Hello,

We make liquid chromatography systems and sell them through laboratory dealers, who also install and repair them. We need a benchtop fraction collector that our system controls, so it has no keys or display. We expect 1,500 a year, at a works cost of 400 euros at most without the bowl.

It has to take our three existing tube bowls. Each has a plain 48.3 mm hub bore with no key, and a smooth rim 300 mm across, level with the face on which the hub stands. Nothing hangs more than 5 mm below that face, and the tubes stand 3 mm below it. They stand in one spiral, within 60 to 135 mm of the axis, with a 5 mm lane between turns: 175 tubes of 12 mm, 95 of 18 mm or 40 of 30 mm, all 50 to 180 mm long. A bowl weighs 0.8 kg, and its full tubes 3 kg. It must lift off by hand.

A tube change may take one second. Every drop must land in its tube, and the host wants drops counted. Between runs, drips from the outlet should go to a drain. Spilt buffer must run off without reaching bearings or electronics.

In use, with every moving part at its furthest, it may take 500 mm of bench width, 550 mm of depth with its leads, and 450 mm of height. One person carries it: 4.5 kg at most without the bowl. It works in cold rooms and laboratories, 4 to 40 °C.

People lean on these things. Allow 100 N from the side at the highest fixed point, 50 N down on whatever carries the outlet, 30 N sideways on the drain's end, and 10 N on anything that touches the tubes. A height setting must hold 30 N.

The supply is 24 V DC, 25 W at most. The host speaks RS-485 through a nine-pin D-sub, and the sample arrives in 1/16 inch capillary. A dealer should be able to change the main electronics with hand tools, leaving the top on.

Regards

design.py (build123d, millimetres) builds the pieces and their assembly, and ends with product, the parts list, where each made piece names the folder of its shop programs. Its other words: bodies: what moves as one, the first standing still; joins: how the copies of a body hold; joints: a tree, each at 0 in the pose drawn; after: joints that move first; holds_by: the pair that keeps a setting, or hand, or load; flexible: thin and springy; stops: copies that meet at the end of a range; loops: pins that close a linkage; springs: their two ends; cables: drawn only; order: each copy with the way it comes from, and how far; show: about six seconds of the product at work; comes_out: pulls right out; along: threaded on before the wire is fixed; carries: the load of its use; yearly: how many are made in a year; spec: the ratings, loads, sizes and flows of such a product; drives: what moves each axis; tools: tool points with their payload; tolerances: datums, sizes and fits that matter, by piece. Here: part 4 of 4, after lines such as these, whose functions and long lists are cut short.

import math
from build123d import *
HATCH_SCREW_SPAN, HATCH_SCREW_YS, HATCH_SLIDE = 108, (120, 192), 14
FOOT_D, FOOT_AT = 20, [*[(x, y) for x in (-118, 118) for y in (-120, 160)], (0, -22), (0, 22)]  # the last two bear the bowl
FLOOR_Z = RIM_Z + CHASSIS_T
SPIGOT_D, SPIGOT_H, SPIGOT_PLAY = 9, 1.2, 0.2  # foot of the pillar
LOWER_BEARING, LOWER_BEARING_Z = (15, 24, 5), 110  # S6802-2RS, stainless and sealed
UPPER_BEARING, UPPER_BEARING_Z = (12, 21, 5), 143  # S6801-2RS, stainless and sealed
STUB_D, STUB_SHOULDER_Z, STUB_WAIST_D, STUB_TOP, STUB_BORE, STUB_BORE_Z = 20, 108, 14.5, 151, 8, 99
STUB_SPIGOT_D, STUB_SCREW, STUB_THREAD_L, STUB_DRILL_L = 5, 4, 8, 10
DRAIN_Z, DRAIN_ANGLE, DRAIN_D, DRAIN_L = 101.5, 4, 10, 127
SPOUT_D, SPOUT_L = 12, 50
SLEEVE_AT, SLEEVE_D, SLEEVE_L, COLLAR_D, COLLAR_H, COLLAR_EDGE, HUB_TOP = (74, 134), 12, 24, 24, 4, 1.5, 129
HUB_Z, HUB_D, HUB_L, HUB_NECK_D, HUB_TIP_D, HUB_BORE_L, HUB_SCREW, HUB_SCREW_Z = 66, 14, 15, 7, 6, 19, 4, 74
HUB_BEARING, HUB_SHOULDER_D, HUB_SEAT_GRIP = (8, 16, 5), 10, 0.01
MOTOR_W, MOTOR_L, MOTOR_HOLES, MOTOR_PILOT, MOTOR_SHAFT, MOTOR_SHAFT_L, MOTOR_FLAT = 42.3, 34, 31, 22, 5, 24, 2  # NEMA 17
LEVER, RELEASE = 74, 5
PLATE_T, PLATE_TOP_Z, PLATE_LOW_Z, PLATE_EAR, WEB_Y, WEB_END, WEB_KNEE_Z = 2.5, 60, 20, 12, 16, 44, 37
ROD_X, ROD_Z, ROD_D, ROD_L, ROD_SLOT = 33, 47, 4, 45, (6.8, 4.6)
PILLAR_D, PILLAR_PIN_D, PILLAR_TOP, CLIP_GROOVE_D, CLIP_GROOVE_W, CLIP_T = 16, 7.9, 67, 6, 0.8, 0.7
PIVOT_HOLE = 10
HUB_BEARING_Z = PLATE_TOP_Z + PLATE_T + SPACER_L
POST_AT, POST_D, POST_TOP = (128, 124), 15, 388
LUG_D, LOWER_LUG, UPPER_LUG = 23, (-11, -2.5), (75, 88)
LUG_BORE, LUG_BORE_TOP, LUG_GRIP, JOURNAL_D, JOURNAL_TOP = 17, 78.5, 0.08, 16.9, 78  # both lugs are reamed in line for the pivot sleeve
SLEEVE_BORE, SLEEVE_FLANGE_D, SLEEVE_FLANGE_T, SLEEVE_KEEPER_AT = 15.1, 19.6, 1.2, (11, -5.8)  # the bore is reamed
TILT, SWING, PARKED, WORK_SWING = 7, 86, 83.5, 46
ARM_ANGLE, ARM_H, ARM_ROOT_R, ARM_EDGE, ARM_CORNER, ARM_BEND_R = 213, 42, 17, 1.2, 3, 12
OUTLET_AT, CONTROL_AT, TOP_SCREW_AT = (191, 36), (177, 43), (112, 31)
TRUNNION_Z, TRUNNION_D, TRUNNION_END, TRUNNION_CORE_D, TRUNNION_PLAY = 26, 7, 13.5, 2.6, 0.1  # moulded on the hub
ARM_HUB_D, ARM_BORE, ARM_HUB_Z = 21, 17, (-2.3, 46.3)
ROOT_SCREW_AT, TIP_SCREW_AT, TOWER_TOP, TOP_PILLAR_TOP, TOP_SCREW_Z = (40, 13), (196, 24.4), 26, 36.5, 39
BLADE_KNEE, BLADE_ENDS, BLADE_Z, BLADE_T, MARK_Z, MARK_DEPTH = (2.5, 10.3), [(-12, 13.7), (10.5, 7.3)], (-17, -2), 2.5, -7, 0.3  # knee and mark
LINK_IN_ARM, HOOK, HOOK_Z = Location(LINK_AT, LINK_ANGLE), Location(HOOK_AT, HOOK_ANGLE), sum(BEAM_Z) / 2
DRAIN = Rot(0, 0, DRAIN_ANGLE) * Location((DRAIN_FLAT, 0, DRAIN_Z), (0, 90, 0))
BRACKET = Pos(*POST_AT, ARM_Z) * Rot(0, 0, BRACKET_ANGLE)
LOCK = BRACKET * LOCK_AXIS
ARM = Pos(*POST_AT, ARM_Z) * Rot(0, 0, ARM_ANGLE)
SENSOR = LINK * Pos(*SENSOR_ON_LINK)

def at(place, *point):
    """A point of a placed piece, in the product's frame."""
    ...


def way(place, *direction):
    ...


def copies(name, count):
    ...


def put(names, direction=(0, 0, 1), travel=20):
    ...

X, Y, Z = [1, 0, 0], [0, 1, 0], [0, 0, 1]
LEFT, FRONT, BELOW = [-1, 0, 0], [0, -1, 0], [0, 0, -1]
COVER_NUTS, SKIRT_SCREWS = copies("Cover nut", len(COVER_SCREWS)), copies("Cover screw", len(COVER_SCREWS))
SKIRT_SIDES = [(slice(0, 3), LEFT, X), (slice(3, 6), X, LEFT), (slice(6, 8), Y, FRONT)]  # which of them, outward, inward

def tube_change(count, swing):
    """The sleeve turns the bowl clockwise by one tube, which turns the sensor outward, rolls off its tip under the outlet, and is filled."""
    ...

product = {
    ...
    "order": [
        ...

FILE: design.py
        put("@drive", Z, 60),
        put("Pivot clip-1", FRONT),
        {"group": "guide", "steps": [{"put": ["Guide bracket-1"]}, put(copies("Guide nut", 2)), put("Spring rod-1", Y, 50), put("Drive spring-1", FRONT, 50)]},
        {"put": ["@guide"], "path": [[0, 18, 0], [0, 0, 70]]},
        put(copies("Guide screw, thread lock", 2), BELOW),
        put("Stop nut-1", FRONT),
        {"group": "main board", "steps": [
            {"put": ["Main board-1"]}, put(["Supply socket-1", "Host socket-1", "Lead socket-1", "Motor header-1"]),
            {"group": "hatch", "steps": [{"put": ["Board hatch-1"]}, put(copies("Board standoff", 4), BELOW)]}, put("@hatch", BELOW), put(copies("Board screw", 4))]},
        {"put": ["@main board"], "path": [[0, -HATCH_SLIDE, 0], [0, 0, -35]]},
        put(copies("Hatch screw", 4), BELOW),
        put(copies("Jack post", 2), Y),
        put("Motor plug-1"),
        {"group": "cover", "steps": [{"put": ["Base cover-1"]}, put("Front overlay-1", FRONT)]},
        put("@cover", Z, 400),
        *[put(SKIRT_SCREWS[which], outward) for which, outward, _ in SKIRT_SIDES],
        put(copies("Foot", len(FOOT_AT)), BELOW),
        put("Post O-ring-1", Z, 300),
        put("Slot collar-1", Z, 40),
        put("Drive sleeve-1", Z, 40),
        put("Drain pipe-1", way(DRAIN, *Z)),
        put("Drain spout-1", way(DRAIN, *Z), 30),
        {"group": "spindle", "steps": [
            {"put": ["Spindle-1"]}, put(["Upper bearing inner ring-1", "Upper bearing outer ring-1"], BELOW, 50), put(["Lower bearing inner ring-1", "Lower bearing outer ring-1"], BELOW)]},
        put("@spindle", Z, 60),
        put("Spindle circlip-1", Z, 30),
        put("Funnel O-ring-1", Z, 30),
        put("Waste funnel-1", Z, 40),
        {"group": "arm and bracket", "steps": [
            {"put": ["Arm shell-1"]}, put("Arm hub-1", BELOW, 55), put("Hub circlip-1"),
            put("Sensor control-1"), put("Friction washer-1", BELOW, 45), put("Control locking washer-1", BELOW, 45),
            {"group": "insert", "steps": [
                {"put": ["Arm insert-1"]}, put("Drip tube-1"),
                {"group": "arm board", "steps": [{"put": ["Arm board-1"]}, put(["Light barrier-1", "Drop emitter-1", "Drop detector-1", "Arm header-1"]), put("Arm plug-1", way(ARM, *LEFT), 8)]},
                put("@arm board", Z, 40), put(copies("Arm board screw", 2)), put("Link spring-1", Z, 30),
                {"group": "link", "steps": [{"put": ["Sensor link-1"]}, put("Link pin-1"), put("Sensor pin-1", BELOW),
                                            {"group": "sensor", "steps": [{"put": ["Tube sensor-1"]}, put("Sensor flag-1", BELOW), put("Flag screw-1", BELOW)]},
                                            put("@sensor", BELOW, 25), put("Sensor locking washer-1", way(SENSOR, *LEFT), 10)]},
                put("@link", Z, 65), put("Sensor spring-1", way(SENSOR * HOOK, *FRONT))]},
            put("@insert", BELOW, 45), put("Insert screw-1"), put(["Insert screw-2", "Small insert screw-1"], BELOW, 40),
            {"group": "holder", "steps": [{"put": ["Tubing holder-1"]}, put("Holder O-ring-1", BELOW, 8), put("Tubing nut-1")]}, put("@holder", Z, 25),
            {"group": "bracket", "steps": [
                {"put": ["Arm bracket-1"]}, put("Lock pad-1", way(LOCK, *Z)), put("Lock nut-1"), put("Lock knob-1", way(LOCK, *Z)),
                put("Bracket jack-1", way(BRACKET, *Y)), put("Keeper washer-1", way(BRACKET, *Y)), put("Keeper screw-1", way(BRACKET, *Y)),
                put("Lead clip-1", way(BRACKET, *Y)), put("Lead clip screw-1", way(BRACKET, *Y))]},
            put("@bracket", way(BRACKET, *FRONT), 60), put("Arm spring-1", way(BRACKET, *LEFT), 50), put("Pivot sleeve-1", BELOW, 95),
            put("Keeper washer-2", BELOW), put("Keeper screw-2", BELOW)]},
        put("@arm and bracket", Z, 200),
        put("Coiled lead plug-1", Y),
        {"put": ["Coiled lead plug-2"], "path": [[0, 0, -10], way(BRACKET, 0, 25, 0)]},
    ],
    "show": [
        {"move": {"tilt": TILT, "release": RELEASE}, "seconds": 0.3},
        {"move": {"swing": SWING, "tilt": TILT, "lock": 180}, "seconds": 0.8},
        {"move": {"height": -35, "control": 180, "release": 0, "swing": SWING, "tilt": TILT}, "seconds": 0.8},
        {"move": {"swing": 42, "tilt": TILT, "lock": 0}, "seconds": 0.6},
        {"move": {"tilt": 0, "swing": 42}, "seconds": 0.2},
        *tube_change(1, 39), *tube_change(2, 36), *tube_change(3, 33), *tube_change(4, 30), *tube_change(5, 27),
    ],
    "spec": {
        "grams": 3900,
        "volts": 24, "watts": 25, "celsius": [4, 40],
        "loads": [  # what a hand puts on the things that it sets or brushes against
            {"joint": "height", "newtons": 30}, {"joint": "swing", "newton_metres": 5}, {"joint": "control", "newton_metres": 0.5},
            {"on": "Arm shell-1", "newtons": 50, "way": BELOW, "at": at(ARM, OUTLET_AT[0], TIP_SCREW_AT[1], ARM_H)},
            {"on": "Post-1", "newtons": 100, "way": X, "at": [*POST_AT, POST_TOP]},
            {"on": "Drive sleeve-1", "newtons": 50, "way": Y, "at": [*SLEEVE_AT, HUB_TOP - SLEEVE_L / 2]},
            {"on": "Drain spout-1", "newtons": 30, "way": Y, "at": at(DRAIN, 0, 0, DRAIN_L + SPOUT_L)},
            {"on": "Tube sensor-1", "newtons": 10, "way": way(ARM, *FRONT), "at": at(SENSOR, *BLADE_KNEE, MARK_Z)}],
        "flows": [{"of": "water", "bar": 0, "in": [0, 0, STUB_TOP + 2], "out": at(DRAIN, 0, 0, DRAIN_L + SPOUT_L - 2), "bore": 3}],
    },
    "tolerances": {
        "Spindle stub": {"general": "ISO 2768-mK", "datums": [[0, STUB_D / 2 - 2, FLOOR_Z], [0, STUB_SPIGOT_D / 2, FLOOR_Z - SPIGOT_H / 2]],
                         "features": [{"at": [0, bearing[0] / 2, z + bearing[2] / 2], "size": "h6", "ra": 0.8} for bearing, z in ((LOWER_BEARING, LOWER_BEARING_Z), (UPPER_BEARING, UPPER_BEARING_Z))]},
        "Drive hub": {"general": "ISO 2768-mK", "datums": [[HUB_D / 2 - 2, 0, HUB_Z], [0, MOTOR_SHAFT / 2, HUB_Z + 3]],
                      "features": [{"at": [0, MOTOR_SHAFT / 2, HUB_Z + 3], "size": "H7"}, {"at": [0, HUB_BEARING[0] / 2, HUB_BEARING_Z + HUB_BEARING[2] / 2], "size": "h6", "ra": 0.8}]},
        "Pivot pillar": {"general": "ISO 2768-mK", "datums": [[PILLAR_D / 2 - 2, 0, FLOOR_Z], [0, SPIGOT_D / 2, FLOOR_Z - SPIGOT_H / 2]],
                         "features": [{"at": [0, PILLAR_PIN_D / 2, PLATE_TOP_Z], "size": "h8", "ra": 0.8}]},
        "Pivot sleeve": {"general": "ISO 2768-mK", "datums": [[0, JOURNAL_D / 2, TRUNNION_Z]],
                         "features": [{"at": [0, JOURNAL_D / 2, TRUNNION_Z], "size": "h8", "ra": 0.8}, {"at": [0, SLEEVE_BORE / 2, TRUNNION_Z], "size": "H8"},
                                      {"at": [0, (LUG_BORE + LUG_GRIP) / 2, sum(LOWER_LUG) / 2], "size": "h8"}]},
        "Swing plate": {"datums": [[ROD_X, 0, PLATE_TOP_Z], [0, PIVOT_HOLE / 2, PLATE_TOP_Z + PLATE_T / 2]], "features": [{"at": [0, PIVOT_HOLE / 2, PLATE_TOP_Z + PLATE_T / 2], "size": "H7"}]},
        "Arm hub": {"datums": [[0, ARM_BORE / 2 + 1, ARM_HUB_Z[0]], [ARM_BORE / 2, 0, ARM_H / 2]], "features": [{"at": [ARM_BORE / 2, 0, ARM_H / 2], "size": "H9"}]},
    },
}
